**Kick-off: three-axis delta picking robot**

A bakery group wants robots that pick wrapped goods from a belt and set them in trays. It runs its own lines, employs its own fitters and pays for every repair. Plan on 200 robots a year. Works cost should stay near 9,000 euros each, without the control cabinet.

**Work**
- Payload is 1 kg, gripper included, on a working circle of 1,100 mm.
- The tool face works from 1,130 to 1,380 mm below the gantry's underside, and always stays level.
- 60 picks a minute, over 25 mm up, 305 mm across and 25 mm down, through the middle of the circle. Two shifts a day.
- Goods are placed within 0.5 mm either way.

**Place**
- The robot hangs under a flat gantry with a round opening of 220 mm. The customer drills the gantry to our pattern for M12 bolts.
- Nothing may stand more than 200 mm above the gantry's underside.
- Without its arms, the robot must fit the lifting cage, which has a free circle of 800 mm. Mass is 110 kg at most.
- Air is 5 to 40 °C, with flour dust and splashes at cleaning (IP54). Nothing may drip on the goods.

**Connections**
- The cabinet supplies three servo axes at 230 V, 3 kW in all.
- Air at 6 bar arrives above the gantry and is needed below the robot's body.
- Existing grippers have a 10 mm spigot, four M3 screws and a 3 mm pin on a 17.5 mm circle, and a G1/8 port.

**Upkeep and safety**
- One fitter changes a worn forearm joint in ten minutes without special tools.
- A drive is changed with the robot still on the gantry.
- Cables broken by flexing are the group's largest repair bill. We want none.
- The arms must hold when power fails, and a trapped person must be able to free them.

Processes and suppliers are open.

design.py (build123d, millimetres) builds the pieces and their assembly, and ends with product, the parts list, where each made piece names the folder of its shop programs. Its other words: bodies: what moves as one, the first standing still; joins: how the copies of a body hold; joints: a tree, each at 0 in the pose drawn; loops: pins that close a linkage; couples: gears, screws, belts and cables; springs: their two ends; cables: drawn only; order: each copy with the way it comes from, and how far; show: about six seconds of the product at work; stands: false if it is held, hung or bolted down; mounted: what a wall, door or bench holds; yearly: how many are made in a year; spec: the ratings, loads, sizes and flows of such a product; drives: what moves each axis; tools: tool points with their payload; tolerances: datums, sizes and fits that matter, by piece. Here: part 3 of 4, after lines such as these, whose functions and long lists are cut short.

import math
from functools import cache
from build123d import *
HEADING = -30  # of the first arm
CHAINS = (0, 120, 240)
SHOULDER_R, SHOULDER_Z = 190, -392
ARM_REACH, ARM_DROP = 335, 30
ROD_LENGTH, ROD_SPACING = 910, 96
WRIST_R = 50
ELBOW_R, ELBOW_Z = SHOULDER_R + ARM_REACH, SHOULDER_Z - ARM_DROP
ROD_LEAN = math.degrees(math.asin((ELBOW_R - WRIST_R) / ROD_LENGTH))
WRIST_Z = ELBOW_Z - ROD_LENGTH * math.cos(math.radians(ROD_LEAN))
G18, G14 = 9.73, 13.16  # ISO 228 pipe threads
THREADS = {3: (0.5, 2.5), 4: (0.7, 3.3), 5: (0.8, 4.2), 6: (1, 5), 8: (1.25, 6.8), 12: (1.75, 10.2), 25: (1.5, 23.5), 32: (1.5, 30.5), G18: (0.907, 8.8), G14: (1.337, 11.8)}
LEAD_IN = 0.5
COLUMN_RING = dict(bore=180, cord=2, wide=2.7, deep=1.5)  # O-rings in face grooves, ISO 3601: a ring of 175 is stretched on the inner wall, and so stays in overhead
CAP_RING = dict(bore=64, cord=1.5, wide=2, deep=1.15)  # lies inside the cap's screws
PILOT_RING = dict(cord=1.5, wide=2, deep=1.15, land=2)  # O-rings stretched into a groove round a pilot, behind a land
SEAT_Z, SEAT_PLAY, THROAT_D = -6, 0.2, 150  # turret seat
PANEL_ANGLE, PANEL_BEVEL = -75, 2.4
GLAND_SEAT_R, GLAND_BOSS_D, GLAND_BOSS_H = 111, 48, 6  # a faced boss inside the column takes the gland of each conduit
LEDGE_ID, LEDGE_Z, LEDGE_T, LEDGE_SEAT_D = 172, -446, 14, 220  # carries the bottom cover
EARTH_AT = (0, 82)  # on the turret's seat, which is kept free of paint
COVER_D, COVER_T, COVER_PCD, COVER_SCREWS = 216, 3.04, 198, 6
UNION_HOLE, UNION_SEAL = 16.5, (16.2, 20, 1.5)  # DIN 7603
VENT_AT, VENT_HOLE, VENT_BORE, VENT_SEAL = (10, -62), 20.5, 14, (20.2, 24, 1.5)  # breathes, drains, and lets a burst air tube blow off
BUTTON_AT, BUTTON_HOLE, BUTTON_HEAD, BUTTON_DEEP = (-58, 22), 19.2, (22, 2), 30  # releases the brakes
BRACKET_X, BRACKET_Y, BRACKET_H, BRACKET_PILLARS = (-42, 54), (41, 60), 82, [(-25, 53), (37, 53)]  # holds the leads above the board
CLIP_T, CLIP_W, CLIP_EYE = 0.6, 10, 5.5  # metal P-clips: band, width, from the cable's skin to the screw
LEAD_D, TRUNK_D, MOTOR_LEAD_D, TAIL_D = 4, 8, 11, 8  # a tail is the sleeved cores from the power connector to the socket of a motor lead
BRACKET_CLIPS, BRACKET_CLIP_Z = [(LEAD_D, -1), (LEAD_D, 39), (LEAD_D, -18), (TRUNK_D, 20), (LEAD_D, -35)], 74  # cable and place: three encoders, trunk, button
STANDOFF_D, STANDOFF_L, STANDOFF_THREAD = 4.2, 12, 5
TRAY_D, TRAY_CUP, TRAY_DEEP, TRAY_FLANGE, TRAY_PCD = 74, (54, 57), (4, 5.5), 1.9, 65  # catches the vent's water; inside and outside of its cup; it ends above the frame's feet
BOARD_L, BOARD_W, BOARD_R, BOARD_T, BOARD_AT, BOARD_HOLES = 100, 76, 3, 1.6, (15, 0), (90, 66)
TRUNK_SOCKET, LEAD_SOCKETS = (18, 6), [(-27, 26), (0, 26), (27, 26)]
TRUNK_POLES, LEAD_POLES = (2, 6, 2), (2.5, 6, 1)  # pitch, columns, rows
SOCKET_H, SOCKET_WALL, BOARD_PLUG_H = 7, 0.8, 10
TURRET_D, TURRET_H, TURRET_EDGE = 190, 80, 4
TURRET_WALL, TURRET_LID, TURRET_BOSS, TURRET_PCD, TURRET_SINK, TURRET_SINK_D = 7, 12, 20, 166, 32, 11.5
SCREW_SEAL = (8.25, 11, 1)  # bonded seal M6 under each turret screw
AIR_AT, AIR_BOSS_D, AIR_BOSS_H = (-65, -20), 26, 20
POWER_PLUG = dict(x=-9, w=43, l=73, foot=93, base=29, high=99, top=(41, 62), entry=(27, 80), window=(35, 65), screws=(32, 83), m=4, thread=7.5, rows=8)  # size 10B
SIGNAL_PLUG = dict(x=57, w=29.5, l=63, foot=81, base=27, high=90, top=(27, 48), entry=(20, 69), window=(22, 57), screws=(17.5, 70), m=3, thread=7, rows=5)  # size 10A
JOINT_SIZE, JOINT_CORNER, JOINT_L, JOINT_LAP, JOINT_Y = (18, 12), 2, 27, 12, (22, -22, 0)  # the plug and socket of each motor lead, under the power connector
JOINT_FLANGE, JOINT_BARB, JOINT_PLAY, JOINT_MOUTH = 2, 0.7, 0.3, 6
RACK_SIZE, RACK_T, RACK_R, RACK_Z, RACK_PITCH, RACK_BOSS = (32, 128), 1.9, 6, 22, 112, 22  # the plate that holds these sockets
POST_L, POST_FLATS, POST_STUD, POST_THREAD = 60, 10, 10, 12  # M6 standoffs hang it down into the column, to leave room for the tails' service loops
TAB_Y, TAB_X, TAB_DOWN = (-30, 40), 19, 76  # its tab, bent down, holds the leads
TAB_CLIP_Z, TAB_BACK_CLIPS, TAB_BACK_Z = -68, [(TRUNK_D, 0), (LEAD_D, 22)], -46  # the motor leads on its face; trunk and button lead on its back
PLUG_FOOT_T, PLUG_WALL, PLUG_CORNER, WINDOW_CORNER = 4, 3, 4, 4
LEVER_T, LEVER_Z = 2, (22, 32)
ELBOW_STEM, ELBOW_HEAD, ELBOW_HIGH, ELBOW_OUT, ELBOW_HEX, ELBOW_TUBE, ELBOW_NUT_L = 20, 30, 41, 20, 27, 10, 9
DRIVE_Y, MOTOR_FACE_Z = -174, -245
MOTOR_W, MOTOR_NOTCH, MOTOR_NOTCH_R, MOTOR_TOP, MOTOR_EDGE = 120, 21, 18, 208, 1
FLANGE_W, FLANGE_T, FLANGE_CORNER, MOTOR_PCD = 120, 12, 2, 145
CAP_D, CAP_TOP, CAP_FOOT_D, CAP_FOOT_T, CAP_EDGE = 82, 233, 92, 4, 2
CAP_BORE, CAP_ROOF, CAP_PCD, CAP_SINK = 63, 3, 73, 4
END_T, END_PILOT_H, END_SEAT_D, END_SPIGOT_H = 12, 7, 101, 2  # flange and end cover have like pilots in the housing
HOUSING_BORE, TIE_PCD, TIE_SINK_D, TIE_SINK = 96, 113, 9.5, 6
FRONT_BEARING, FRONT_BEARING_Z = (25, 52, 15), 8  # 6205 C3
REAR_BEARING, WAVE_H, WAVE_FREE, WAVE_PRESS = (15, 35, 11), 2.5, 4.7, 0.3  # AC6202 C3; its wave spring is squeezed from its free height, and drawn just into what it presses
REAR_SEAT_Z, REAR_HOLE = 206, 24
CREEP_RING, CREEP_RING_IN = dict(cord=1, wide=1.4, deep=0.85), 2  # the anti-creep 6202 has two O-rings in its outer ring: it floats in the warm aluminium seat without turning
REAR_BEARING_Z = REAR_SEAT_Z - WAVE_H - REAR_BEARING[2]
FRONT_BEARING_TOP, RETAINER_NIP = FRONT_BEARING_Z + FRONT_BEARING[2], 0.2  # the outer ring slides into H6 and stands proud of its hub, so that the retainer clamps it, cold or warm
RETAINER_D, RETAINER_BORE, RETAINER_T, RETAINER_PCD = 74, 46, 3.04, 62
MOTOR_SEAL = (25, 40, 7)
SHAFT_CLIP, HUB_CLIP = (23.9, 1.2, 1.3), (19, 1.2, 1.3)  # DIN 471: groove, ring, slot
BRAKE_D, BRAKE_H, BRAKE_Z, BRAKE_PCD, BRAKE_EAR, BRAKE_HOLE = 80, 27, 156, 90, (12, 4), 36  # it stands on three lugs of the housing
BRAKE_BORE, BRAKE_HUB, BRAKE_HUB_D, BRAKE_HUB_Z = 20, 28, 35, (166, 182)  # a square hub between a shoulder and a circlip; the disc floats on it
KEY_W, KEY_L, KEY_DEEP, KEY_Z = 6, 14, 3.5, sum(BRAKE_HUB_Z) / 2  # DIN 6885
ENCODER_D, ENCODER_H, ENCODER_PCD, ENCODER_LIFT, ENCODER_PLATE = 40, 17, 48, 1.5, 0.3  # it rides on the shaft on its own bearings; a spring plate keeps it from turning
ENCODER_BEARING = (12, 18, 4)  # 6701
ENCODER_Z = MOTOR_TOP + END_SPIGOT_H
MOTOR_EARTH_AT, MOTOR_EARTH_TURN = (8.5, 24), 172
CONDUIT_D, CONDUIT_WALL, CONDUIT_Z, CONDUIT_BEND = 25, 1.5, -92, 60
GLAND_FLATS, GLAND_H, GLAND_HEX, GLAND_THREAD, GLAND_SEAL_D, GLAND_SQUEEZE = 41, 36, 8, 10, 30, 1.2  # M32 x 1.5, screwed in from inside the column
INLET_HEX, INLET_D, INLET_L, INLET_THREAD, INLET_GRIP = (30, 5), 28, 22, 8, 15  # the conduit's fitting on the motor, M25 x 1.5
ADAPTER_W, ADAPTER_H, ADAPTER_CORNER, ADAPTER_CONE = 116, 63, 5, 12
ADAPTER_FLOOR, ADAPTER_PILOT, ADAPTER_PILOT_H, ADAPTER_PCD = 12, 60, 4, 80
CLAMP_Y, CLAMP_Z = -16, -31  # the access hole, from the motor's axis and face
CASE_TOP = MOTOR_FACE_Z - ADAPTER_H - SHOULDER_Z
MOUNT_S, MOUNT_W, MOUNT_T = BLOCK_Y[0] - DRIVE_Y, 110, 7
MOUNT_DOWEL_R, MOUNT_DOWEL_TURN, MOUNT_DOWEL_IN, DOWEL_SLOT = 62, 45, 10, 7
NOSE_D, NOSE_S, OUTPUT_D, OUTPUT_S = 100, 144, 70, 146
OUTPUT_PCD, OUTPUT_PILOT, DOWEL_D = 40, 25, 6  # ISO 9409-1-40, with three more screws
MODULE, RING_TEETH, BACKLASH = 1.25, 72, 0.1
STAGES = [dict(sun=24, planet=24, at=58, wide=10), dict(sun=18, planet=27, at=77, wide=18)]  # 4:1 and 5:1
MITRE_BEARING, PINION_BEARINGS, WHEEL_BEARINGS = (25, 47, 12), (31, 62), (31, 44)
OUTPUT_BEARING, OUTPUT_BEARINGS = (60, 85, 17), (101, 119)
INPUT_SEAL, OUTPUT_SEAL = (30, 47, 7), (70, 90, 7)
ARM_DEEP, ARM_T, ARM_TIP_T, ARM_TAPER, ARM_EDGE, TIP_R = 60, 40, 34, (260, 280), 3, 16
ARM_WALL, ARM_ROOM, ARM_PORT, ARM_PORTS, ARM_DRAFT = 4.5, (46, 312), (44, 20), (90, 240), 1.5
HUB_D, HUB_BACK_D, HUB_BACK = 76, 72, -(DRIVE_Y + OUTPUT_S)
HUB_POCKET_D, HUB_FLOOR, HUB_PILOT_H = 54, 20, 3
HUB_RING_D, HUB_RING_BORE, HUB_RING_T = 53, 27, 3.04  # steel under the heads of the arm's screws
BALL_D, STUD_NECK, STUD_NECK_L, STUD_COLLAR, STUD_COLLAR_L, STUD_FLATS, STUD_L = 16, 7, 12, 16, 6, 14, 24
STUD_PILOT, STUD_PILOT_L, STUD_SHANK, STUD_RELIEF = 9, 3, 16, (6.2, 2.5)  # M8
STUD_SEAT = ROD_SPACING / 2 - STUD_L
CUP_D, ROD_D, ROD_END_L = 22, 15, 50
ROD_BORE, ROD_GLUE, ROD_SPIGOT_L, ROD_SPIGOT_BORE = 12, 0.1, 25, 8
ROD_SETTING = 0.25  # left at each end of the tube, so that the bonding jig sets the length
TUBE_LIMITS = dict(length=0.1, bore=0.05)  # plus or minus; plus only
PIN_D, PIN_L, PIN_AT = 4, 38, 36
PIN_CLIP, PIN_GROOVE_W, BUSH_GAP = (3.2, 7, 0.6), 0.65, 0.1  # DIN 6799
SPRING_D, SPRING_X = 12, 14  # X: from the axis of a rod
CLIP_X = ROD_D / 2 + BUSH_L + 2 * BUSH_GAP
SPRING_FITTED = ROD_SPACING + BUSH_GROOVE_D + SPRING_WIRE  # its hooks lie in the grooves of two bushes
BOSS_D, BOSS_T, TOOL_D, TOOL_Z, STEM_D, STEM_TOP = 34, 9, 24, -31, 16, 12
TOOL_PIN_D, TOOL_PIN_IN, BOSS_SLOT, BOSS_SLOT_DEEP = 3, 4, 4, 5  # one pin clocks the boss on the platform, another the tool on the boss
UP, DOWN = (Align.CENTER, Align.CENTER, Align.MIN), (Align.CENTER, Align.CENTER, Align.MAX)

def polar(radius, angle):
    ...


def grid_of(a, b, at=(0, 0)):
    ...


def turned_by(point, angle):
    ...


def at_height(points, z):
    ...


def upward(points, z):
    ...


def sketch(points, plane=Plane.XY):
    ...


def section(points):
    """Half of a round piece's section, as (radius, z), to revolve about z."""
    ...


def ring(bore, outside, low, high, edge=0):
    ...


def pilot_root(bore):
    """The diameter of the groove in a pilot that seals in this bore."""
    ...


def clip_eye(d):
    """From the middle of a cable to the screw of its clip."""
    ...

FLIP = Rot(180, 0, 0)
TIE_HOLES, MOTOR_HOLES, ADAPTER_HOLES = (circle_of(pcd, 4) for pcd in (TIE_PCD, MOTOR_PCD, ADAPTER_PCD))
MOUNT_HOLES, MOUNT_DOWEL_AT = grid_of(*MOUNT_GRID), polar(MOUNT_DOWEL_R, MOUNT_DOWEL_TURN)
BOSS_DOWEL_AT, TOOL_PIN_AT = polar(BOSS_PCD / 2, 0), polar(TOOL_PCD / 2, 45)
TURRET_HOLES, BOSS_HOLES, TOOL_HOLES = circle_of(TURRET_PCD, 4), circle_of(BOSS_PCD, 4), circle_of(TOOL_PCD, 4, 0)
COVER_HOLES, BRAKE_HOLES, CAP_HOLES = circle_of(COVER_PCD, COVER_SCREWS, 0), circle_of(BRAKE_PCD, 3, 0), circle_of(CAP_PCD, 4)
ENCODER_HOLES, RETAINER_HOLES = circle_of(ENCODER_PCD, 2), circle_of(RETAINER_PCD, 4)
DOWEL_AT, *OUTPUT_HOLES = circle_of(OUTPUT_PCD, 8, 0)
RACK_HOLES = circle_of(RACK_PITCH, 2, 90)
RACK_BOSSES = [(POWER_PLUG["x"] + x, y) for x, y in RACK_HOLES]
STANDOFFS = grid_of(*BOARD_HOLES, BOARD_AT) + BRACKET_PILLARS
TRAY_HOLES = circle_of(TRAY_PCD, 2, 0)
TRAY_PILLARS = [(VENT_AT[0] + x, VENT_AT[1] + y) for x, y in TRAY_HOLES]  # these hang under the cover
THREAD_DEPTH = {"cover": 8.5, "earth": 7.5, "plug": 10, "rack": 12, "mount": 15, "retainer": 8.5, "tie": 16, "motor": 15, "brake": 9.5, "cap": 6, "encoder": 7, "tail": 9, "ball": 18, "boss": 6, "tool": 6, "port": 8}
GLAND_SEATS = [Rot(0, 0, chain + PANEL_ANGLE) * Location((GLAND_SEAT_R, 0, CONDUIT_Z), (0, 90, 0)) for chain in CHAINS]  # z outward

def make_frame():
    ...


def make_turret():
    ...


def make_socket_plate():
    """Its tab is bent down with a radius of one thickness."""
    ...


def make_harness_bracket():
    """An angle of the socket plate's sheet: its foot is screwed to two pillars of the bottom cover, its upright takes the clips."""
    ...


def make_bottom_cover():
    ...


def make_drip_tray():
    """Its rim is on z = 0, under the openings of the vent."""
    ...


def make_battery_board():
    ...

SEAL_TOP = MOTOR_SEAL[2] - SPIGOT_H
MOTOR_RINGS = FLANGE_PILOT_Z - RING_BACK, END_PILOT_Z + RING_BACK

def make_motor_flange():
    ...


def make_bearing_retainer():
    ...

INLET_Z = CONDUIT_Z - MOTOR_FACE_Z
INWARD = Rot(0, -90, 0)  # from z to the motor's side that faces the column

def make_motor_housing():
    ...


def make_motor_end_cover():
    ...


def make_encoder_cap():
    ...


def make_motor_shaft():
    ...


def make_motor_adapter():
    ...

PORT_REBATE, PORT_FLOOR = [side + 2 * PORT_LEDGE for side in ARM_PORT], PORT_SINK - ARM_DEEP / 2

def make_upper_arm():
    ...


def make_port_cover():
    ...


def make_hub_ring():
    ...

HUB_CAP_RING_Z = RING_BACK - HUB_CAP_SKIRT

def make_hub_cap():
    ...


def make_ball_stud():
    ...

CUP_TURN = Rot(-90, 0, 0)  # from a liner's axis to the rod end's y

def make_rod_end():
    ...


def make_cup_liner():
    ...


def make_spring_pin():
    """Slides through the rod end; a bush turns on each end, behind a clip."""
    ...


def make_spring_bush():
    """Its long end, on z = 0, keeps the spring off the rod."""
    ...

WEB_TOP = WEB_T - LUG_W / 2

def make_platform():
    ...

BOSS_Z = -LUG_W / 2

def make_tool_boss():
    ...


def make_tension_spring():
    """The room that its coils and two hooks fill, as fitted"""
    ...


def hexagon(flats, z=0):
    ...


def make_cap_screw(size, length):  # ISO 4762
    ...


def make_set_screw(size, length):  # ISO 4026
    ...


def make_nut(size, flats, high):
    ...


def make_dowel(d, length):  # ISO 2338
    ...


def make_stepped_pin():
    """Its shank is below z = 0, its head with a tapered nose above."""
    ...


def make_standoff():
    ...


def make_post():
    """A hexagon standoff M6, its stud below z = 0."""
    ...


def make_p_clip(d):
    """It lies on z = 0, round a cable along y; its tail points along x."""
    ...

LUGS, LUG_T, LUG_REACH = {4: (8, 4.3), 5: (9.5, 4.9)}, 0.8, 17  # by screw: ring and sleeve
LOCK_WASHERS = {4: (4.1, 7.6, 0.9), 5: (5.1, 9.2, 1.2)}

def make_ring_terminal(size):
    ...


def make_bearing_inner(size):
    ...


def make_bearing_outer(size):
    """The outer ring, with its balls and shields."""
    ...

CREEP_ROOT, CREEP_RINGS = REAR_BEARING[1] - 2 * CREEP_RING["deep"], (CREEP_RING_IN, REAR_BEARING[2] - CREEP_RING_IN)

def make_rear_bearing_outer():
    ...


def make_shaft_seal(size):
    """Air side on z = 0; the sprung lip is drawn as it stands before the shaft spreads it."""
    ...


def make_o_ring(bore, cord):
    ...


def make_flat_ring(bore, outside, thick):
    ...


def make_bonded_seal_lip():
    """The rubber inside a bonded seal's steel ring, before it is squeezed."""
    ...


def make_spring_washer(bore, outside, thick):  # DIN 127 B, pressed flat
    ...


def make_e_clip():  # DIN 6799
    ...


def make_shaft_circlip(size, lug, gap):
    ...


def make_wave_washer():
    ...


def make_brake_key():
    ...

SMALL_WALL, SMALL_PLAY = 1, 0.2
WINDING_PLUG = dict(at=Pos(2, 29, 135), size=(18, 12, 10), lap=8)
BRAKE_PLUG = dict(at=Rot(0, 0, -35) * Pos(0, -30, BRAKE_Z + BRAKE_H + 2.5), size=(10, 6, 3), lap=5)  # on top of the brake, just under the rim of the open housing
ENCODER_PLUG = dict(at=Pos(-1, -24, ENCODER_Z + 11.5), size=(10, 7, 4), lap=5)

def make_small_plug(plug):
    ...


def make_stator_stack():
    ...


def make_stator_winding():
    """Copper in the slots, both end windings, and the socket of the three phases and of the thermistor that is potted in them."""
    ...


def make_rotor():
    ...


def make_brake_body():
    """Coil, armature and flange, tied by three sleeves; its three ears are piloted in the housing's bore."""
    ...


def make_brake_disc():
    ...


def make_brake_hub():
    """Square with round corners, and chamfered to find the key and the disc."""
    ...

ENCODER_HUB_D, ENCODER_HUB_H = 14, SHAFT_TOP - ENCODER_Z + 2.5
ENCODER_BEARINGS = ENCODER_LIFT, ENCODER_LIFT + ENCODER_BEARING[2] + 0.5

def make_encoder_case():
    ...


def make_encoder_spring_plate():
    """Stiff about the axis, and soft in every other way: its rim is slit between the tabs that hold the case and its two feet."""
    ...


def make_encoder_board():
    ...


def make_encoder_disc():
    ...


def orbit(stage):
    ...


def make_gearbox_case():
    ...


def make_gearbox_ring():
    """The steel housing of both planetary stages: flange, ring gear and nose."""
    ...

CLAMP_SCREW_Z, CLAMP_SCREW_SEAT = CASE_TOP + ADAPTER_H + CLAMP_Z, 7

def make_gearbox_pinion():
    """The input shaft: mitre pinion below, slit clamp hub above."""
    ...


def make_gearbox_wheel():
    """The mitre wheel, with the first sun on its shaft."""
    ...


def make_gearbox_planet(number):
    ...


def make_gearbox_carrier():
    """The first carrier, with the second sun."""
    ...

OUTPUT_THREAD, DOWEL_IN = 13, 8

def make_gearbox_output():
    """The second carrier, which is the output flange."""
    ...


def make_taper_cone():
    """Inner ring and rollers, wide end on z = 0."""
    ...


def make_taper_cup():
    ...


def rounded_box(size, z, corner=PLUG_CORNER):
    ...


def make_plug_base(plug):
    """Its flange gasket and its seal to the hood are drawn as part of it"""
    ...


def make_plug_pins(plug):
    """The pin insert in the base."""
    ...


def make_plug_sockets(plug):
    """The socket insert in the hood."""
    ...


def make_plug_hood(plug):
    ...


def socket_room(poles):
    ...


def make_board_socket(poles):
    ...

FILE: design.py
@cache
def make_board_plug(poles):
    (pitch, columns, rows), (long, wide) = poles, socket_room(poles)
    with BuildPart() as plug:
        with Locations((0, 0, 2)):
            Box(long - 0.4, wide - 0.4, BOARD_PLUG_H - 2, align=UP)
            with Locations((0, -wide / 2)):  # key
                Box(2.6, 2 * SOCKET_WALL, BOARD_PLUG_H - 2, align=UP)
            with GridLocations(pitch, pitch, columns, rows):
                Box(1.2, 1.2, BOARD_PLUG_H, align=UP, mode=Mode.SUBTRACT)
    return plug.part


JOINT_NOSE = [side - 2 for side in JOINT_SIZE]


@cache
def make_motor_lead_socket():
    """Its mouth is on z = 0; it passes the turret's window, and snaps into its plate from above, down to its flange."""
    half, catch = JOINT_SIZE[0] / 2, JOINT_MOUTH - 0.1
    with BuildPart() as socket:
        extrude(rounded_box(JOINT_SIZE, 0, JOINT_CORNER), JOINT_L, dir=(0, 0, 1))
        with Locations((0, 0, JOINT_MOUTH + RACK_T)):
            Box(JOINT_SIZE[0] + 2 * JOINT_FLANGE, JOINT_SIZE[1] - 2 * JOINT_CORNER, JOINT_FLANGE, align=UP)
        for side in (-1, 1):
            extrude(sketch([(side * half, catch), (side * (half + JOINT_BARB), catch), (side * half, catch - 5)], Plane.XZ), 2, both=True)
        extrude(rounded_box([side + 0.2 for side in JOINT_NOSE], 0, 1), JOINT_LAP, dir=(0, 0, 1), mode=Mode.SUBTRACT)
        with Locations((0, -JOINT_SIZE[1] / 2)):  # keyway
            Box(3, 3, JOINT_LAP, align=UP, mode=Mode.SUBTRACT)
    return socket.part


@cache
def make_motor_lead_plug():
    """It is 20.2 over its corners, and passes through the conduit."""
    with BuildPart() as plug:
        extrude(rounded_box(JOINT_SIZE, 0, JOINT_CORNER), JOINT_L - JOINT_LAP, dir=(0, 0, -1))
        extrude(rounded_box(JOINT_NOSE, 0, 1), JOINT_LAP, dir=(0, 0, 1))
        with Locations((0, 1 - JOINT_SIZE[1] / 2)):  # key
            Box(2.6, 2, JOINT_LAP, align=UP)
    return plug.part


@cache
def make_plug_lever(span, face, pivot):
    """A locking lever, drawn shut: two cheeks span apart, and a grip that stands clear of the face at +x."""
    low, high = LEVER_Z
    cheek = [(pivot - 5, 8, 3), (pivot + 4, 8, 3), (face - 2, low), (face + 6, low, 2), (face + 6, high, 2), (pivot + 7, high), (pivot + 4, high + 8, 2), (pivot - 3, high + 8, 2), (pivot - 1, low)]
    with BuildPart() as lever:
        extrude(sketch(cheek, Plane.XZ), span / 2 + LEVER_T, both=True)
        with Locations((face + 2, 0, 0)):
            Box(2 * face, span, 2 * high + 20, align=(Align.MAX, Align.CENTER, Align.MIN), mode=Mode.SUBTRACT)
        with Locations(*[Location((pivot, side * (span / 2 + LEVER_T), z), (-90 * side, 0, 0)) for side in (-1, 1) for z in (12, high + 3)]):  # pivot and catch pins
            Cylinder(2.2, 1, align=UP)
    return lever.part


@cache
def make_air_elbow():
    """G1/4 below z = 0; the tube goes in from -y."""
    with BuildPart() as elbow:
        extrude(hexagon(ELBOW_HEX), 4, dir=(0, 0, 1))
        Cylinder(G14 / 2, 8, align=DOWN)
        Cylinder(ELBOW_STEM / 2, ELBOW_HIGH, align=UP)
        head = section([(0, -ELBOW_HEAD / 2), (ELBOW_HEAD / 2, -ELBOW_HEAD / 2, ELBOW_HEAD / 2 - 2), (ELBOW_HEAD / 2, ELBOW_OUT, 2), (0, ELBOW_OUT)])
        revolve(Location((0, 0, ELBOW_HIGH), (90, 0, 0)) * head, Axis((0, 0, ELBOW_HIGH), (0, 1, 0)))
        with BuildSketch(Plane.XZ.offset(ELBOW_OUT)):  # the flats of its union nut
            with Locations((0, ELBOW_HIGH)):
                Circle(ELBOW_HEAD)
                RegularPolygon(ELBOW_HEX / 2, 6, major_radius=False, rotation=30, mode=Mode.SUBTRACT)
        extrude(amount=-ELBOW_NUT_L, mode=Mode.SUBTRACT)
        with Locations((0, 0, ELBOW_HIGH)):
            Cylinder(3.5, 2 * ELBOW_HIGH, align=DOWN, mode=Mode.SUBTRACT)
        with Locations(Location((0, 4, ELBOW_HIGH), (90, 0, 0))):
            Cylinder(ELBOW_TUBE / 2, 2 * ELBOW_OUT, align=UP, mode=Mode.SUBTRACT)
    return elbow.part


AIR_TUBE, FITTING_H = 8, 21


@cache
def make_air_fitting(thread, thread_l, flats):
    with BuildPart() as fitting:
        revolve(section([(3, -thread_l), (thread / 2, -thread_l, -0.5), (thread / 2, 0), (6.9, 0), (6.9, FITTING_H - 2.5, -0.6), (5, FITTING_H - 2.5), (5, FITTING_H - 1.4), (6, FITTING_H - 1.4), (6, FITTING_H),
                         (AIR_TUBE / 2 + 0.1, FITTING_H), (AIR_TUBE / 2 + 0.1, 2.5), (3, 2.5)]), Axis.Z)
        extrude(hexagon(flats), 5, dir=(0, 0, 1))
        with Locations((0, 0, 5)):
            Cylinder(3, 6, align=DOWN, mode=Mode.SUBTRACT)
            Cylinder(AIR_TUBE / 2 + 0.1, 2.5, align=DOWN, mode=Mode.SUBTRACT)
    return fitting.part


UNION_L = 26


@cache
def make_air_union():
    """A bulkhead union: its hexagon hangs under z = 0, its M16 x 1 body passes up through the cover."""
    with BuildPart() as union:
        extrude(hexagon(19), 5, dir=(0, 0, -1))
        revolve(section([(0, -11), (6.5, -11, -0.5), (6.5, 0), (8, 0), (8, UNION_L - 4), (6, UNION_L - 4), (6, UNION_L), (0, UNION_L)]), Axis.Z)
        Hole(3)
        with Locations(Pos(0, 0, UNION_L), Pos(0, 0, -11) * FLIP):
            Cylinder(AIR_TUBE / 2 + 0.1, 16, align=DOWN, mode=Mode.SUBTRACT)
    return union.part


VENT_L, VENT_HEAD = 12, 9


@cache
def make_vent():
    """Its hexagon hangs under z = 0, with the openings round it. The sprung membrane behind them is not drawn"""
    with BuildPart() as vent:
        extrude(hexagon(24), VENT_HEAD, dir=(0, 0, -1))
        Cylinder(20 / 2, VENT_L, align=UP)
        with Locations((0, 0, 2 - VENT_HEAD)):
            Cylinder(VENT_BORE / 2, VENT_L + VENT_HEAD, align=UP, mode=Mode.SUBTRACT)
            with PolarLocations(0, 3):
                Box(7, 30, 4, align=UP, mode=Mode.SUBTRACT)
        with Locations((0, 0, VENT_SEAL[2] + COVER_T)):  # water runs in here, under the nut
            Box(3, 30, 1.5, align=UP, mode=Mode.SUBTRACT)
    return vent.part


@cache
def make_vent_nut():
    with BuildPart() as nut:
        add(make_nut(20, 24, 6))
        with PolarLocations(0, 3):
            Box(3, 30, 1.5, align=UP, mode=Mode.SUBTRACT)
    return nut.part


BUTTON_D, BUTTON_T, BUTTON_TRAVEL, BUTTON_THREAD, BUTTON_PLUG = 14.5, 2.5, 2.5, 16, (8, 5, 12)


@cache
def make_release_switch():
    """Its head hangs under z = 0; the seal behind it is drawn as part of it"""
    (head, high), (long, wide, deep) = BUTTON_HEAD, BUTTON_PLUG
    with BuildPart() as switch:
        revolve(section([(0, BUTTON_T + BUTTON_TRAVEL - high), (BUTTON_D / 2 + 0.03, BUTTON_T + BUTTON_TRAVEL - high), (BUTTON_D / 2 + 0.03, -high), (head / 2, -high, -0.8), (head / 2, 0), (19 / 2, 0), (19 / 2, BUTTON_THREAD),
                         (17 / 2, BUTTON_THREAD), (17 / 2, BUTTON_DEEP, -LEAD_IN), (0, BUTTON_DEEP)]), Axis.Z)
        with Locations((0, 0, BUTTON_DEEP)):  # its socket and keyway
            Box(long + SMALL_PLAY, wide + SMALL_PLAY, deep / 2, align=DOWN, mode=Mode.SUBTRACT)
            with Locations((0, wide / 2)):
                Box(2 + SMALL_PLAY, 3 * SMALL_WALL, deep / 2, align=DOWN, mode=Mode.SUBTRACT)
    return switch.part


@cache
def make_release_button():
    with BuildPart() as button:
        revolve(section([(0, 0), (BUTTON_D / 2, 0, 0.3), (BUTTON_D / 2, BUTTON_T), (0, BUTTON_T)]), Axis.Z)
    return button.part


@cache
def make_release_plug():
    with BuildPart() as plug:
        Box(*BUTTON_PLUG)
        with Locations((0, BUTTON_PLUG[1] / 2)):  # key and latch
            Box(2, 2 * SMALL_WALL, BUTTON_PLUG[2])
    return plug.part


HOSE_END, INLET_BORE = INLET_L - INLET_GRIP, 20


@cache
def make_conduit_fitting():
    """M25 x 1.5 below z = 0, sealed under its hexagon; the conduit's spiral screws into its ferrule."""
    with BuildPart() as fitting:
        extrude(hexagon(INLET_HEX[0]), INLET_HEX[1], dir=(0, 0, 1))
        revolve(section([(0, -INLET_THREAD), (25 / 2, -INLET_THREAD, -1), (25 / 2, 0), (INLET_D / 2, 0), (INLET_D / 2, INLET_L, -LEAD_IN), (CONDUIT_D / 2, INLET_L, -LEAD_IN), (CONDUIT_D / 2, HOSE_END), (0, HOSE_END)]), Axis.Z)
        with Locations((0, 0, -INLET_THREAD)):
            Cylinder(INLET_BORE / 2, INLET_THREAD + INLET_L, align=UP, mode=Mode.SUBTRACT)
    return fitting.part


@cache
def make_lead_potting():
    """The resin that seals and holds the motor's two leads in their fitting. The cores run on through it unbroken, and are not drawn inside it"""
    with BuildPart() as potting:
        with Locations((0, 0, HOSE_END)):
            Cylinder(INLET_BORE / 2, HOSE_END + INLET_THREAD / 2, align=DOWN)
    return potting.part


GLAND_SEAL_Z = GLAND_H / 2, GLAND_H - 5


@cache
def make_conduit_gland():
    """M32 x 1.5 below z = 0. Body, entry seal, claws and tightened dome nut are drawn as one"""
    bore, dome, (low, high) = CONDUIT_D / 2 + 0.4, GLAND_FLATS / 2 - 1, GLAND_SEAL_Z
    with BuildPart() as gland:
        extrude([hexagon(GLAND_FLATS, z) for z in (0, 1.5 * GLAND_HEX)], GLAND_HEX, dir=(0, 0, 1))
        revolve(section([(0, -GLAND_THREAD), (32 / 2, -GLAND_THREAD, -0.7), (32 / 2, 0), (dome, 0), (dome, GLAND_H, 5), (0, GLAND_H)]), Axis.Z)
        revolve(section([(0, -GLAND_THREAD), (bore + LEAD_IN, -GLAND_THREAD), (bore, LEAD_IN - GLAND_THREAD), (bore, low), (GLAND_SEAL_D / 2, low), (GLAND_SEAL_D / 2, high), (bore, high), (bore, GLAND_H), (0, GLAND_H)]),
                Axis.Z, mode=Mode.SUBTRACT)
    return gland.part


MOTOR_INNER = SHOULDER_R - MOTOR_W / 2
CONDUIT_IN = GLAND_SEAT_R - GLAND_H - 2
CONDUIT_OUT = (DRIVE_Y + CONDUIT_BEND * (1 - math.cos(math.radians(PANEL_ANGLE)))) / math.sin(math.radians(PANEL_ANGLE))  # where its bend begins


def on_conduit(angle):
    """The point of the conduit's bend at which it heads that way."""
    centre = Vector(polar(CONDUIT_OUT, PANEL_ANGLE)) + Vector(polar(CONDUIT_BEND, PANEL_ANGLE + 90))
    return tuple(centre + Vector(polar(CONDUIT_BEND, angle - 90)))[:2]

@cache
def make_conduit():
    start, end = polar(CONDUIT_IN, PANEL_ANGLE), (MOTOR_INNER - HOSE_END, DRIVE_Y)
    with BuildPart() as conduit:
        with BuildLine() as way:
            Line(start, on_conduit(PANEL_ANGLE))
            ThreePointArc(on_conduit(PANEL_ANGLE), on_conduit(PANEL_ANGLE / 2), on_conduit(0))
            Line(on_conduit(0), end)
        with BuildSketch(Plane((*start, 0), z_dir=(*polar(1, PANEL_ANGLE), 0))):
            Circle(CONDUIT_D / 2)
            Circle(CONDUIT_D / 2 - CONDUIT_WALL, mode=Mode.SUBTRACT)
        sweep(path=way.wire())
    return conduit.part


@cache
def make_forearm_tube():
    with BuildPart() as tube:
        revolve(ring(ROD_BORE, ROD_D, ROD_END_L + ROD_SETTING, ROD_LENGTH - ROD_END_L - ROD_SETTING), Axis.Z)
    return tube.part


# ---------------------------------------------------------------- where everything stands

DOWEL_L = 16
FRAME = Pos(0, 0, -WRIST_Z - TOOL_Z) * Rot(0, 0, HEADING)
CHAIN = [FRAME * Rot(0, 0, chain) for chain in CHAINS]
MOTOR = [c * Pos(SHOULDER_R, DRIVE_Y, MOTOR_FACE_Z) for c in CHAIN]
CASE = [c * Pos(SHOULDER_R, DRIVE_Y, SHOULDER_Z) for c in CHAIN]
STAGE = [c * Rot(-90, 0, 0) for c in CASE]  # z along the output
ARM = [c * Location((SHOULDER_R, 0, SHOULDER_Z), (90, 0, 0)) for c in CHAIN]
PLATFORM = FRAME * Pos(0, 0, WRIST_Z)
TURRET = FRAME * Pos(0, 0, SEAT_Z)
POWER, SIGNAL = (TURRET * Pos(plug["x"], 0, TURRET_H) for plug in (POWER_PLUG, SIGNAL_PLUG))
RACK = TURRET * Pos(POWER_PLUG["x"], 0, RACK_Z - POST_L - RACK_T)
LEAD_JOINT = [RACK * Pos(0, y, -JOINT_MOUTH) for y in JOINT_Y]
EARTH = TURRET * Pos(*EARTH_AT, 0) * Rot(0, 0, -150)
MOTOR_EARTH = [m * Pos(*MOTOR_EARTH_AT, ENCODER_Z) * Rot(0, 0, MOTOR_EARTH_TURN) for m in MOTOR]
COVER = FRAME * Pos(0, 0, LEDGE_Z - COVER_T)
BOARD = COVER * Pos(*BOARD_AT, STANDOFF_L)
UNION = COVER * Pos(*AIR_AT, -UNION_SEAL[2])
TRAY = COVER * Pos(*VENT_AT, COVER_T - STANDOFF_L)
VENT, BUTTON, BRACKET = COVER * Pos(*VENT_AT, -VENT_SEAL[2]), COVER * Pos(*BUTTON_AT, 0), COVER * Pos(0, 0, STANDOFF_L)
INLET = [m * Pos(-MOTOR_W / 2, 0, INLET_Z) * INWARD for m in MOTOR]
GLAND = [FRAME * seat * FLIP for seat in GLAND_SEATS]
TAB_CLIPS = [(MOTOR_LEAD_D, RACK * Plane((TAB_X, y, TAB_CLIP_Z), (0, 1, 0), (-1, 0, 0)).location) for y in JOINT_Y]
TAB_CLIPS += [(d, RACK * Plane((TAB_X + RACK_T, y, TAB_BACK_Z), (0, -1, 0), (1, 0, 0)).location) for d, y in TAB_BACK_CLIPS]
CLIPS = TAB_CLIPS + [(d, BRACKET * Plane((x, BRACKET_Y[0], BRACKET_CLIP_Z), (1, 0, 0), (0, -1, 0)).location) for d, x in BRACKET_CLIPS]
CLIP_NAMES = {MOTOR_LEAD_D: "Motor lead clip", TRUNK_D: "Trunk clip", LEAD_D: "Signal lead clip"}
SIDES = [(c, side) for c in CHAIN for side in (-1, 1)]
ROD = [c * Pos(ELBOW_R, side * ROD_SPACING / 2, ELBOW_Z) * Rot(0, 180 + ROD_LEAN, 0) * Rot(0, 0, 90 - 90 * side) for c, side in SIDES]  # z toward the wrist, y away from its twin
ROD_END = [end for rod in ROD for end in (rod, rod * Pos(0, 0, ROD_LENGTH) * Rot(0, 180, 0))]
STUD = [c * Pos(r, side * ROD_SPACING / 2, z) * Rot(-90 * side, 0, 0) for r, z in ((ELBOW_R, ELBOW_Z), (WRIST_R, WRIST_Z)) for c, side in SIDES]
ACROSS = Rot(0, 90, 0)
SPRING = [ROD_END[4 * k + end] * Pos(side * SPRING_X, (SPRING_FITTED - ROD_SPACING) / 2, PIN_AT) * Rot(90, 0, 90) for k in range(3) for end in (0, 1) for side in (-1, 1)]


def each(places, part, *spots):
    """A copy at every spot of every place; a spot is a Location or a point."""
    return [place * (spot if isinstance(spot, Location) else Pos(*spot)) * part for place in places for spot in spots or [Pos()]]


if __name__ == "__main__":
    screw, inner, outer = make_cap_screw, make_bearing_inner, make_bearing_outer
    planets = lambda stage: [Rot(0, 0, turn) * Pos(orbit(stage), 0, 0) for turn in CHAINS]
    taper_pair = (Pos(0, 0, OUTPUT_BEARINGS[0]), Pos(0, 0, OUTPUT_BEARINGS[1] + OUTPUT_BEARING[2]) * FLIP)
    clips = lambda size: each([place for d, place in CLIPS if d == size], make_p_clip(size))
    pilot_ring = lambda bore: make_o_ring(pilot_root(bore), PILOT_RING["cord"])
    plug_screws = lambda plug: at_height(grid_of(*plug["screws"]), PLUG_FOOT_T)
    assembly = Compound(children=[
        FRAME * make_frame(),  # Frame-1
        TURRET * make_turret(),  # Turret-1
        *each([TURRET, FRAME * Pos(0, 0, LEDGE_Z)], make_o_ring(COLUMN_RING["bore"] + COLUMN_RING["cord"] - COLUMN_RING["wide"], COLUMN_RING["cord"]), (0, 0, COLUMN_RING["deep"] / 2)),  # Column O-ring
        *each([TURRET], make_flat_ring(*SCREW_SEAL), *at_height(TURRET_HOLES, TURRET_H - TURRET_SINK)),  # Bonded seal ring
        *each([TURRET], make_bonded_seal_lip(), *at_height(TURRET_HOLES, TURRET_H - TURRET_SINK)),  # Bonded seal lip
        *each([TURRET], screw(6, 60), *at_height(TURRET_HOLES, TURRET_H - TURRET_SINK + SCREW_SEAL[2])),  # Turret screw
        POWER * make_plug_base(POWER_PLUG),  # Power connector base-1
        POWER * make_plug_pins(POWER_PLUG),  # Power connector pin insert-1
        POWER * make_plug_sockets(POWER_PLUG),  # Power connector socket insert-1
        POWER * make_plug_hood(POWER_PLUG),  # Power connector hood-1
        *each([POWER], make_plug_lever(POWER_PLUG["w"], POWER_PLUG["l"] / 2, 20), Rot(0, 0, 90), Rot(0, 0, -90)),  # Power connector lever
        *each([POWER], screw(4, 10), *plug_screws(POWER_PLUG)),  # Power connector screw
        SIGNAL * make_plug_base(SIGNAL_PLUG),  # Signal connector base-1
        SIGNAL * make_plug_pins(SIGNAL_PLUG),  # Signal connector pin insert-1
        SIGNAL * make_plug_sockets(SIGNAL_PLUG),  # Signal connector socket insert-1
        SIGNAL * make_plug_hood(SIGNAL_PLUG),  # Signal connector hood-1
        SIGNAL * make_plug_lever(SIGNAL_PLUG["l"], SIGNAL_PLUG["w"] / 2, 0),  # Signal connector lever-1
        *each([SIGNAL], screw(3, 10), *plug_screws(SIGNAL_PLUG)),  # Signal connector screw
        TURRET * Pos(*AIR_AT, TURRET_H) * make_air_elbow(),  # Air elbow-1
        TURRET * Pos(*AIR_AT, TURRET_H - AIR_BOSS_H) * FLIP * make_air_fitting(G14, 8, 17),  # Turret air fitting-1
        EARTH * make_ring_terminal(5),  # Earth terminal-1
        EARTH * Pos(0, 0, LUG_T) * make_spring_washer(*LOCK_WASHERS[5]),  # Earth lock washer-1
        EARTH * Pos(0, 0, LUG_T + LOCK_WASHERS[5][2]) * screw(5, 12),  # Earth screw-1
        COVER * make_bottom_cover(),  # Bottom cover-1
        *each([COVER], screw(5, 10), *upward(COVER_HOLES, 0)),  # Cover screw
        UNION * make_air_union(),  # Air outlet union-1
        UNION * make_flat_ring(*UNION_SEAL),  # Union sealing ring-1
        COVER * Pos(*AIR_AT, COVER_T) * make_nut(16, 19, 5),  # Union nut-1
        VENT * make_vent(),  # Relief vent-1
        VENT * make_flat_ring(*VENT_SEAL),  # Vent sealing ring-1
        COVER * Pos(*VENT_AT, COVER_T) * make_vent_nut(),  # Vent nut-1
        TRAY * make_drip_tray(),  # Drip tray-1
        *each([TRAY], screw(3, 6), *upward(TRAY_HOLES, -TRAY_FLANGE)),  # Tray screw
        BUTTON * make_release_switch(),  # Brake release switch-1
        BUTTON * Pos(0, 0, -BUTTON_HEAD[1]) * make_release_button(),  # Brake release button-1
        BUTTON * Pos(0, 0, COVER_T) * make_nut(19, 22, 4),  # Brake release nut-1
        BUTTON * Pos(0, 0, BUTTON_DEEP) * make_release_plug(),  # Brake release plug-1
        *each([COVER], make_standoff(), *at_height(STANDOFFS, 0), *upward(TRAY_PILLARS, COVER_T)),  # Board standoff
        BOARD * make_battery_board(),  # Encoder battery board-1
        BOARD * Pos(*TRUNK_SOCKET, BOARD_T) * make_board_socket(TRUNK_POLES),  # Trunk socket-1
        BOARD * Pos(*TRUNK_SOCKET, BOARD_T) * make_board_plug(TRUNK_POLES),  # Trunk plug-1
        *each([BOARD], make_board_socket(LEAD_POLES), *at_height(LEAD_SOCKETS, BOARD_T)),  # Encoder lead socket
        *each([BOARD], make_board_plug(LEAD_POLES), *at_height(LEAD_SOCKETS, BOARD_T)),  # Encoder lead plug
        *each([BOARD], screw(3, 6), *at_height(grid_of(*BOARD_HOLES), BOARD_T)),  # Board screw
        BRACKET * make_harness_bracket(),  # Harness bracket-1
        *each([BRACKET], screw(3, 6), *at_height(BRACKET_PILLARS, RACK_T)),  # Bracket screw with thread lock
        *clips(MOTOR_LEAD_D),  # Motor lead clip
        *clips(TRUNK_D),  # Trunk clip
        *clips(LEAD_D),  # Signal lead clip
        *[place * Pos(clip_eye(d), 0, 2 * CLIP_T) * screw(3, 5) for d, place in CLIPS],  # Clip screw with thread lock
        *each(MOTOR, make_motor_flange()),  # Motor flange
        *each(MOTOR, make_motor_housing()),  # Motor housing
        *each(MOTOR, make_motor_end_cover()),  # Motor end cover
        *each(MOTOR, pilot_ring(END_SEAT_D), *[(0, 0, z) for z in MOTOR_RINGS]),  # Motor O-ring
        *each(MOTOR, screw(5, 20), *upward(TIE_HOLES, TIE_SINK), *at_height(TIE_HOLES, MOTOR_TOP - TIE_SINK)),  # Motor tie screw
        *each(MOTOR, make_motor_shaft()),  # Motor shaft
        *each(MOTOR, make_stator_stack()),  # Stator stack
        *each(MOTOR, make_stator_winding()),  # Stator winding
        *each(MOTOR, make_small_plug(WINDING_PLUG), WINDING_PLUG["at"]),  # Winding plug
        *each(MOTOR, make_rotor()),  # Motor rotor
        *each(MOTOR, inner(FRONT_BEARING), (0, 0, FRONT_BEARING_Z)),  # Front bearing inner ring
        *each(MOTOR, outer(FRONT_BEARING), (0, 0, FRONT_BEARING_Z)),  # Front bearing outer ring
        *each(MOTOR, make_bearing_retainer(), (0, 0, FRONT_BEARING_TOP)),  # Bearing retainer
        *each(MOTOR, screw(4, 10), *at_height(RETAINER_HOLES, FRONT_BEARING_TOP + RETAINER_T)),  # Retainer screw with thread lock
        *each(MOTOR, make_shaft_circlip(SHAFT_CLIP, 4.4, 4.2), (0, 0, FRONT_BEARING_Z - SHAFT_CLIP[1])),  # Shaft circlip
        *each(MOTOR, make_shaft_seal(MOTOR_SEAL), Pos(0, 0, SEAL_TOP) * FLIP),  # Motor shaft seal
        *each(MOTOR, inner(REAR_BEARING), (0, 0, REAR_BEARING_Z)),  # Rear bearing inner ring
        *each(MOTOR, make_rear_bearing_outer(), (0, 0, REAR_BEARING_Z)),  # Rear bearing outer ring
        *each(MOTOR, make_o_ring(CREEP_ROOT, CREEP_RING["cord"]), *[(0, 0, REAR_BEARING_Z + z) for z in CREEP_RINGS]),  # Rear bearing O-ring
        *each(MOTOR, make_wave_washer(), (0, 0, REAR_SEAT_Z - WAVE_H - WAVE_PRESS / 2)),  # Wave washer
        *each(MOTOR, make_brake_body()),  # Brake body
        *each(MOTOR, make_brake_disc()),  # Brake disc
        *each(MOTOR, make_brake_hub()),  # Brake hub
        *each(MOTOR, make_shaft_circlip(HUB_CLIP, 4, 3.6), (0, 0, BRAKE_HUB_Z[1])),  # Brake hub circlip
        *each(MOTOR, make_brake_key(), Pos(BRAKE_BORE / 2 - KEY_DEEP, 0, KEY_Z) * ACROSS),  # Brake key
        *each(MOTOR, screw(4, 12), *at_height(BRAKE_HOLES, BRAKE_Z + BRAKE_EAR[1])),  # Brake screw with thread lock
        *each(MOTOR, make_small_plug(BRAKE_PLUG), BRAKE_PLUG["at"]),  # Brake plug
        *each(MOTOR, make_encoder_case(), (0, 0, ENCODER_Z)),  # Encoder case
        *each(MOTOR, make_encoder_board(), (0, 0, ENCODER_Z)),  # Encoder board
        *each(MOTOR, make_encoder_disc(), (0, 0, ENCODER_Z)),  # Encoder disc
        *each(MOTOR, inner(ENCODER_BEARING), *[(0, 0, ENCODER_Z + z) for z in ENCODER_BEARINGS]),  # Encoder bearing inner ring
        *each(MOTOR, outer(ENCODER_BEARING), *[(0, 0, ENCODER_Z + z) for z in ENCODER_BEARINGS]),  # Encoder bearing outer ring
        *each(MOTOR, make_encoder_spring_plate(), (0, 0, ENCODER_Z)),  # Encoder spring plate
        *each(MOTOR, make_small_plug(ENCODER_PLUG), ENCODER_PLUG["at"]),  # Encoder plug
        *each(MOTOR, screw(3, 6), *at_height(ENCODER_HOLES, ENCODER_Z + ENCODER_PLATE)),  # Encoder screw with thread lock
        *each(MOTOR, screw(4, 10), (0, 0, ENCODER_Z + ENCODER_HUB_H)),  # Encoder hub screw with thread lock
        *each(MOTOR_EARTH, make_ring_terminal(4)),  # Motor earth terminal
        *each(MOTOR_EARTH, make_spring_washer(*LOCK_WASHERS[4]), (0, 0, LUG_T)),  # Motor earth lock washer
        *each(MOTOR_EARTH, screw(4, 8), (0, 0, LUG_T + LOCK_WASHERS[4][2])),  # Motor earth screw
        *each(MOTOR, make_o_ring(CAP_RING["bore"], CAP_RING["cord"]), (0, 0, MOTOR_TOP - CAP_RING["deep"] / 2)),  # Encoder cap O-ring
        *each(MOTOR, make_encoder_cap()),  # Encoder cap
        *each(MOTOR, screw(3, 25), *at_height(CAP_HOLES, CAP_TOP - CAP_SINK)),  # Encoder cap screw
        *each(INLET, make_conduit_fitting()),  # Motor conduit fitting
        *each(INLET, make_lead_potting()),  # Motor lead potting
        *each(CHAIN, make_conduit(), (0, 0, CONDUIT_Z)),  # Conduit hose
        *each(GLAND, make_conduit_gland()),  # Conduit gland
        *each(GLAND, make_flat_ring(CONDUIT_D - GLAND_SQUEEZE, GLAND_SEAL_D, GLAND_SEAL_Z[1] - GLAND_SEAL_Z[0]), (0, 0, GLAND_SEAL_Z[0])),  # Conduit gland seal
        *each([TURRET], make_post(), *upward(RACK_BOSSES, RACK_Z)),  # Socket plate standoff with thread lock
        RACK * make_socket_plate(),  # Socket plate-1
        *each([RACK], screw(6, 10), *upward(RACK_HOLES, 0)),  # Socket plate screw with thread lock
        *each(LEAD_JOINT, make_motor_lead_socket()),  # Motor lead socket
        *each(LEAD_JOINT, make_motor_lead_plug()),  # Motor lead plug
        *each(MOTOR, screw(6, 25), *at_height(MOTOR_HOLES, FLANGE_T)),  # Motor screw
        *each(MOTOR, make_motor_adapter()),  # Motor adapter
        *each(MOTOR, screw(6, 25), *at_height(ADAPTER_HOLES, ADAPTER_FLOOR - ADAPTER_H)),  # Adapter screw
        *each(MOTOR, make_set_screw(8, 8), Pos(ADAPTER_W / 2, CLAMP_Y, CLAMP_Z) * ACROSS),  # Adapter plug with thread lock
        *each(CASE, make_gearbox_case()),  # Gearbox case
        *each(STAGE, make_gearbox_ring()),  # Gearbox ring gear
        *each(CASE, make_gearbox_pinion()),  # Gearbox input pinion
        *each(CASE, screw(5, 20), Pos(CLAMP_SCREW_SEAT, CLAMP_Y, CLAMP_SCREW_Z) * ACROSS),  # Gearbox clamp screw
        *each(CASE, inner(MITRE_BEARING), *[(0, 0, z) for z in PINION_BEARINGS]),  # Pinion bearing inner ring
        *each(CASE, outer(MITRE_BEARING), *[(0, 0, z) for z in PINION_BEARINGS]),  # Pinion bearing outer ring
        *each(CASE, make_shaft_seal(INPUT_SEAL), Pos(0, 0, CASE_TOP + ADAPTER_PILOT_H) * FLIP),  # Gearbox input shaft seal
        *each(STAGE, make_gearbox_wheel()),  # Gearbox mitre wheel
        *each(STAGE, inner(MITRE_BEARING), *[(0, 0, z) for z in WHEEL_BEARINGS]),  # Mitre bearing inner ring
        *each(STAGE, outer(MITRE_BEARING), *[(0, 0, z) for z in WHEEL_BEARINGS]),  # Mitre bearing outer ring
        *each(STAGE, make_gearbox_planet(0), *planets(STAGES[0])),  # Gearbox first planet
        *each(STAGE, make_gearbox_carrier()),  # Gearbox carrier
        *each(STAGE, make_gearbox_planet(1), *planets(STAGES[1])),  # Gearbox second planet
        *each(STAGE, make_gearbox_output()),  # Gearbox output flange
        *each(STAGE, make_taper_cone(), *taper_pair),  # Output bearing cone
        *each(STAGE, make_taper_cup(), *taper_pair),  # Output bearing cup
        *each(STAGE, make_shaft_seal(OUTPUT_SEAL), Pos(0, 0, NOSE_S) * FLIP),  # Gearbox output shaft seal
        *each(STAGE, make_dowel(DOWEL_D, DOWEL_L), (*MOUNT_DOWEL_AT, MOUNT_S + MOUNT_DOWEL_IN - DOWEL_L)),  # Gearbox dowel
        *each(STAGE, screw(6, 20), *upward(MOUNT_HOLES, MOUNT_S - MOUNT_T)),  # Gearbox screw with thread lock
        *each(ARM, make_upper_arm()),  # Upper arm
        *each(ARM, make_port_cover(), *[Location((x, PORT_FLOOR, 0), (90, 0, 0)) for x in ARM_PORTS]),  # Arm port cover
        *each(ARM, make_stepped_pin(), (*DOWEL_AT, HUB_BACK)),  # Arm dowel
        *each(ARM, make_hub_ring(), (0, 0, HUB_BACK - HUB_FLOOR - HUB_RING_T)),  # Hub clamp ring
        *each(ARM, screw(6, 35), *upward(OUTPUT_HOLES, HUB_BACK - HUB_FLOOR - HUB_RING_T)),  # Arm screw with thread lock
        *each(ARM, make_hub_cap(), Pos(0, 0, -ARM_T / 2) * FLIP),  # Hub cap
        *each(ARM, pilot_ring(HUB_POCKET_D), (0, 0, -ARM_T / 2 - HUB_CAP_RING_Z)),  # Hub cap O-ring
        *each(STUD, make_ball_stud()),  # Ball stud with thread lock
        *each(ROD, make_forearm_tube()),  # Forearm tube
        *each(ROD_END, make_rod_end()),  # Rod end
        *each(ROD_END, make_cup_liner(), CUP_TURN),  # Cup liner
        *each(ROD_END, make_spring_pin(), Pos(0, 0, PIN_AT) * ACROSS),  # Spring pin
        *each(ROD_END, make_spring_bush(), *[Pos(side * (ROD_D / 2 + BUSH_GAP), 0, PIN_AT) * Rot(0, 90 * side, 0) for side in (-1, 1)]),  # Spring bush
        *each(ROD_END, make_e_clip(), *[Pos(side * CLIP_X, 0, PIN_AT) * Rot(0, 90 * side, 90 * side) for side in (-1, 1)]),  # Pin clip
        *each(SPRING, make_tension_spring()),  # Tension spring
        PLATFORM * make_platform(),  # Platform-1
        PLATFORM * make_tool_boss(),  # Tool boss-1
        PLATFORM * Pos(*BOSS_DOWEL_AT, BOSS_Z - TOOL_PIN_IN) * make_dowel(TOOL_PIN_D, 2 * TOOL_PIN_IN),  # Tool boss dowel-1
        *each([PLATFORM], screw(3, 14), *at_height(BOSS_HOLES, WEB_TOP)),  # Tool boss screw with thread lock
        PLATFORM * Pos(0, 0, STEM_TOP) * make_air_fitting(G18, 6, 14),  # Tool air fitting-1
    ])


# ---------------------------------------------------------------- the product

def point(place, x=0, y=0, z=0):
    return [round(v, 4) for v in (place * Pos(x, y, z)).position]


def way(place, x=0, y=0, z=1):
    return [round(v, 6) for v in ((place * Pos(x, y, z)).position - place.position).normalized()]


def of(name, k=0, count=1):
    """The copies of a piece that belong to the k-th of several like units."""
    return [f"{name}-{k * count + i + 1}" for i in range(count)]


def one(name, k=0):
    return f"{name}-{k + 1}"


def made(folder, material, finish, *threads):
    return {"folder": folder, "material": material, "finish": finish, **({"threads": list(threads)} if threads else {})}


def bought(name, material, finish, grams, *threads):
    return {"bought": name, "material": material, "finish": finish, "grams": grams, **({"threads": list(threads)} if threads else {})}


def thread(size, start, end, male=False, pitch=None):
    return {"male": male, "d": size, "pitch": pitch or THREADS[size][0], "from": list(start), "to": list(end)}


def black(name):
    return {"bought": name, "finish": "blackened steel"}


ORANGE, BLACK, PALE, BRIGHT = "#d9602f paint", "black paint", "#dcdcdc paint", "aluminium"
RATED_NM, MOTOR_RPM, EFFICIENCY = 3.2, 3000, 0.94
SHOULDER_PEAK_NM = 150  # the amplifiers' limit, under the 180 that motor and gearing could give
RATIOS = [1 + RING_TEETH / stage["sun"] for stage in STAGES]
RATIO = RATIOS[0] * RATIOS[1]
GEARBOX = "right-angle planetary gearbox 20:1, size 100, flange output, 90 N m rated, 200 N m peak, 3 arcmin"
MOTOR_KIT = "frameless servo motor 100 x 60, bore 30, 1 kW, 230 V, 3.2 N m, 9.6 N m peak, 3000 rpm, with PTC thermistor 145 C in reinforced insulation to IEC 61800-5-1"
BRAKE = "spring-applied brake 4 N m, 24 V, bore 20, 80 x 27, with three ears and a square hub"
ENCODER = "absolute encoder 17 bit, multiturn, RS-485, 5 V, 40 x 17, bore 8, with its own bearings and stator coupling"
POWER_SET = "heavy-duty rectangular connector size 10B, three modules of 8 poles and earth, 400 V 16 A, IP65"
SIGNAL_SET = "heavy-duty rectangular connector size 10A, 15 poles and shield, 50 V 5 A, IP65"
TRUNK_PAIR = "wire-to-board connector pair, PUD, 2 x 6 poles, 2 mm pitch, keyed, 3 A"
LEAD_PAIR = "wire-to-board connector pair, XH, 6 poles, 2.5 mm pitch, keyed, 3 A"
POWER_PAIR = "wire-to-wire connector pair, 2 x 4 poles, 4.2 mm pitch, keyed and latching, for a panel, 600 V 20 A"
GLAND_SET = "cable gland M32 x 1.5 with entry seal, clamps 18 to 25 mm, IP68"
MOTOR_INLET = "potted lead-through M25 x 1.5 with entry seal and a ferrule for 25 mm spiral conduit, IP65"
LOCATING_BEARING = "deep groove ball bearing 6205-2Z C3, 25 x 52 x 15"
FLOATING_BEARING = "anti-creep deep groove ball bearing AC6202-2Z C3, 15 x 35 x 11, sold with two O-rings in its grooved outer ring"
RELEASE = "push button 19 mm, flush, momentary, one closing contact, 24 V 2 A, IP67"
BONDED_SEAL = "bonded seal M6, 6.7 x 11 x 1, nitrile, 400 bar"
GEAR_STEEL = "case-hardening steel 16MnCr5"
ball_threads = [thread(8, (ARM_REACH, -ARM_DROP, side * (STUD_SEAT - STUD_PILOT_L - 1)), (ARM_REACH, -ARM_DROP, side * (STUD_SEAT - THREAD_DEPTH["ball"]))) for side in (-1, 1)]
lug_threads = [thread(8, *[(*turned_by((WRIST_R, side * (STUD_SEAT - deep)), chain), 0) for deep in (STUD_PILOT_L + 1, THREAD_DEPTH["ball"])]) for chain in CHAINS for side in (-1, 1)]

pieces = {
    "Frame": made("frame", "aluminium A356", ORANGE),
    "Turret": made("turret", "aluminium A356", ORANGE),
    "Bottom cover": made("bottom_cover", "aluminium 5052-H32", ORANGE),
    "Socket plate": made("socket_plate", "galvanised steel DX51D", "zinc steel"),
    "Harness bracket": made("harness_bracket", "galvanised steel DX51D", "zinc steel"),
    "Encoder battery board": made("battery_board", "FR4", "green"),
    "Drip tray": made("drip_tray", "aluminium 6061-T6", ORANGE),
    "Motor flange": made("motor_flange", "aluminium 6061-T6", BLACK),
    "Motor housing": made("motor_housing", "aluminium 6063-T6", BLACK),
    "Motor end cover": made("motor_end_cover", "aluminium 6061-T6", BLACK),
    "Encoder cap": made("encoder_cap", "aluminium 6061-T6", BLACK),
    "Motor shaft": made("motor_shaft", "alloy steel 42CrMo4", "steel"),
    "Bearing retainer": made("bearing_retainer", "steel C45", "blackened steel"),
    "Motor adapter": made("motor_adapter", "aluminium 6061-T6", PALE),
    "Upper arm": made("upper_arm", "aluminium A356", ORANGE, *ball_threads),

    "Arm port cover": made("port_cover", "aluminium 5052-H32", ORANGE),
    "Hub cap": made("hub_cap", "aluminium 6061-T6", ORANGE),
    "Hub clamp ring": made("hub_ring", "steel C45", "blackened steel"),
    "Ball stud with thread lock": made("ball_stud", "stainless steel 420", "stainless steel", thread(8, (0, 0, -STUD_L - STUD_PILOT_L - STUD_RELIEF[1]), (0, 0, -STUD_L - STUD_SHANK), male=True)),
    "Rod end": made("rod_end", "aluminium 7075-T6", BRIGHT),
    "Cup liner": made("cup_liner", "acetal (POM)", "white plastic"),
    "Spring pin": made("spring_pin", "stainless steel 304", "stainless steel"),
    "Spring bush": made("spring_bush", "acetal (POM)", "white plastic"),
    "Tension spring": made("tension_spring", "stainless steel 304", "stainless steel"),
    "Platform": made("platform", "aluminium 7075-T6", BRIGHT, *lug_threads),
    "Tool boss": made("tool_boss", "aluminium 7075-T6", BRIGHT),
    "Forearm tube": bought("carbon fibre tube 15 x 12 x 809.5, roll-wrapped of 230 GPa fibre, bore +{bore}/0, length +/-{length}".format(**TUBE_LIMITS), "carbon fibre", "black plastic", 80),
    "Stator stack": bought(MOTOR_KIT, "laminated silicon steel", "steel", 1600),
    "Stator winding": bought(MOTOR_KIT, "copper, potted", "copper", 1000),
    "Motor rotor": bought(MOTOR_KIT, "steel ring with neodymium magnets", "nickel", 730),
    "Brake body": bought(BRAKE, "mild steel S235", "zinc steel", 700),
    "Brake disc": bought(BRAKE, "aluminium disc with linings", "black linings", 22),
    "Brake hub": bought(BRAKE, "steel C45", "steel", 55),
    "Encoder case": bought(ENCODER, "aluminium", "aluminium", 20),
    "Encoder board": bought(ENCODER, "FR4", "green", 4),
    "Encoder disc": bought(ENCODER, "steel hub, glass disc", "steel", 12),
    "Encoder bearing inner ring": bought(ENCODER, "bearing steel 100Cr6", "steel", 1.1),
    "Encoder bearing outer ring": bought(ENCODER, "bearing steel 100Cr6", "steel", 2),
    "Encoder spring plate": {**bought(ENCODER, "stainless spring steel 301", "stainless steel", 2.3), "flexible": True},
    "Winding plug": bought("crimp plug, 3 power and 2 signal poles, keyed and latching, 600 V 20 A", "PA6 V0", "white plastic", 4),
    "Brake plug": bought("low crimp plug, 2 poles, 2 mm pitch, keyed and latching, 3 A", "PA6 V0", "white plastic", 0.4),
    "Encoder plug": bought("crimp plug, 2 x 3 poles, 2 mm pitch, keyed and latching, 1 A", "PA6 V0", "white plastic", 0.4),
    "Front bearing inner ring": bought(LOCATING_BEARING, "bearing steel 100Cr6", "steel", 40),
    "Front bearing outer ring": bought(LOCATING_BEARING, "bearing steel 100Cr6", "steel", 88),
    "Rear bearing inner ring": bought(FLOATING_BEARING, "bearing steel 100Cr6", "steel", 14),
    "Rear bearing outer ring": bought(FLOATING_BEARING, "bearing steel 100Cr6", "steel", 31),
    "Rear bearing O-ring": bought(FLOATING_BEARING, "rubber NBR", "black rubber", 0.1),
    "Motor shaft seal": bought("rotary shaft seal 25 x 40 x 7, type A, nbr", "rubber", "black rubber", 11),
    "Shaft circlip": bought("shaft circlip DIN 471 25 x 1.2, groove 23.9 x 1.3", "spring steel", "blackened spring steel", 1.8),
    "Brake hub circlip": bought("shaft circlip DIN 471 20 x 1.2, groove 19 x 1.3", "spring steel", "blackened spring steel", 1.3),
    "Wave washer": {**bought(f"wave spring for bearing 6202, 34.6 x 29 x 0.4, free height {WAVE_FREE}, 60 N at {WAVE_H}", "spring steel", "bright steel", 0.9), "flexible": True},
    "Brake key": bought("parallel key DIN6885 A 6 x 6 x 14, steel C45", "steel C45", "bright steel", 3.6),
    "Gearbox case": bought(GEARBOX, "aluminium", PALE, 1800, *[thread(6, (x, y, CASE_TOP), (x, y, CASE_TOP - 16)) for x, y in ADAPTER_HOLES]),
    "Gearbox ring gear": bought(GEARBOX, "alloy steel 42CrMo4", PALE, 1950),
    "Gearbox input pinion": bought(GEARBOX, GEAR_STEEL, "steel", 660, thread(5, (-0.75, CLAMP_Y, CLAMP_SCREW_Z), (-15, CLAMP_Y, CLAMP_SCREW_Z))),
    "Gearbox mitre wheel": bought(GEARBOX, GEAR_STEEL, "steel", 290),
    "Gearbox first planet": bought(GEARBOX, GEAR_STEEL, "steel", 45),
    "Gearbox carrier": bought(GEARBOX, GEAR_STEEL, "steel", 255),
    "Gearbox second planet": bought(GEARBOX, GEAR_STEEL, "steel", 108),
    "Gearbox output flange": bought(GEARBOX, "alloy steel 42CrMo4", "steel", 1150, *[thread(6, (x, y, OUTPUT_S), (x, y, OUTPUT_S - OUTPUT_THREAD)) for x, y in OUTPUT_HOLES]),
    "Pinion bearing inner ring": bought(GEARBOX, "bearing steel 100Cr6", "steel", 26),
    "Pinion bearing outer ring": bought(GEARBOX, "bearing steel 100Cr6", "steel", 54),
    "Mitre bearing inner ring": bought(GEARBOX, "bearing steel 100Cr6", "steel", 26),
    "Mitre bearing outer ring": bought(GEARBOX, "bearing steel 100Cr6", "steel", 54),
    "Output bearing cone": bought(GEARBOX, "bearing steel 100Cr6", "steel", 190),
    "Output bearing cup": bought(GEARBOX, "bearing steel 100Cr6", "steel", 95),
    "Gearbox input shaft seal": bought(GEARBOX, "rubber FKM", "black rubber", 14),
    "Gearbox output shaft seal": bought(GEARBOX, "rubber FKM", "light grey rubber", 35),
    "Power connector base": bought(POWER_SET, "aluminium A380", ORANGE, 75),
    "Power connector hood": bought(POWER_SET, "aluminium A380", ORANGE, 150),
    "Power connector lever": bought(POWER_SET, "stainless steel 304", ORANGE, 18),
    "Power connector pin insert": bought(POWER_SET, "PC V0", "grey plastic", 55),
    "Power connector socket insert": bought(POWER_SET, "PC V0", "grey plastic", 55),
    "Signal connector base": bought(SIGNAL_SET, "aluminium A380", ORANGE, 55),
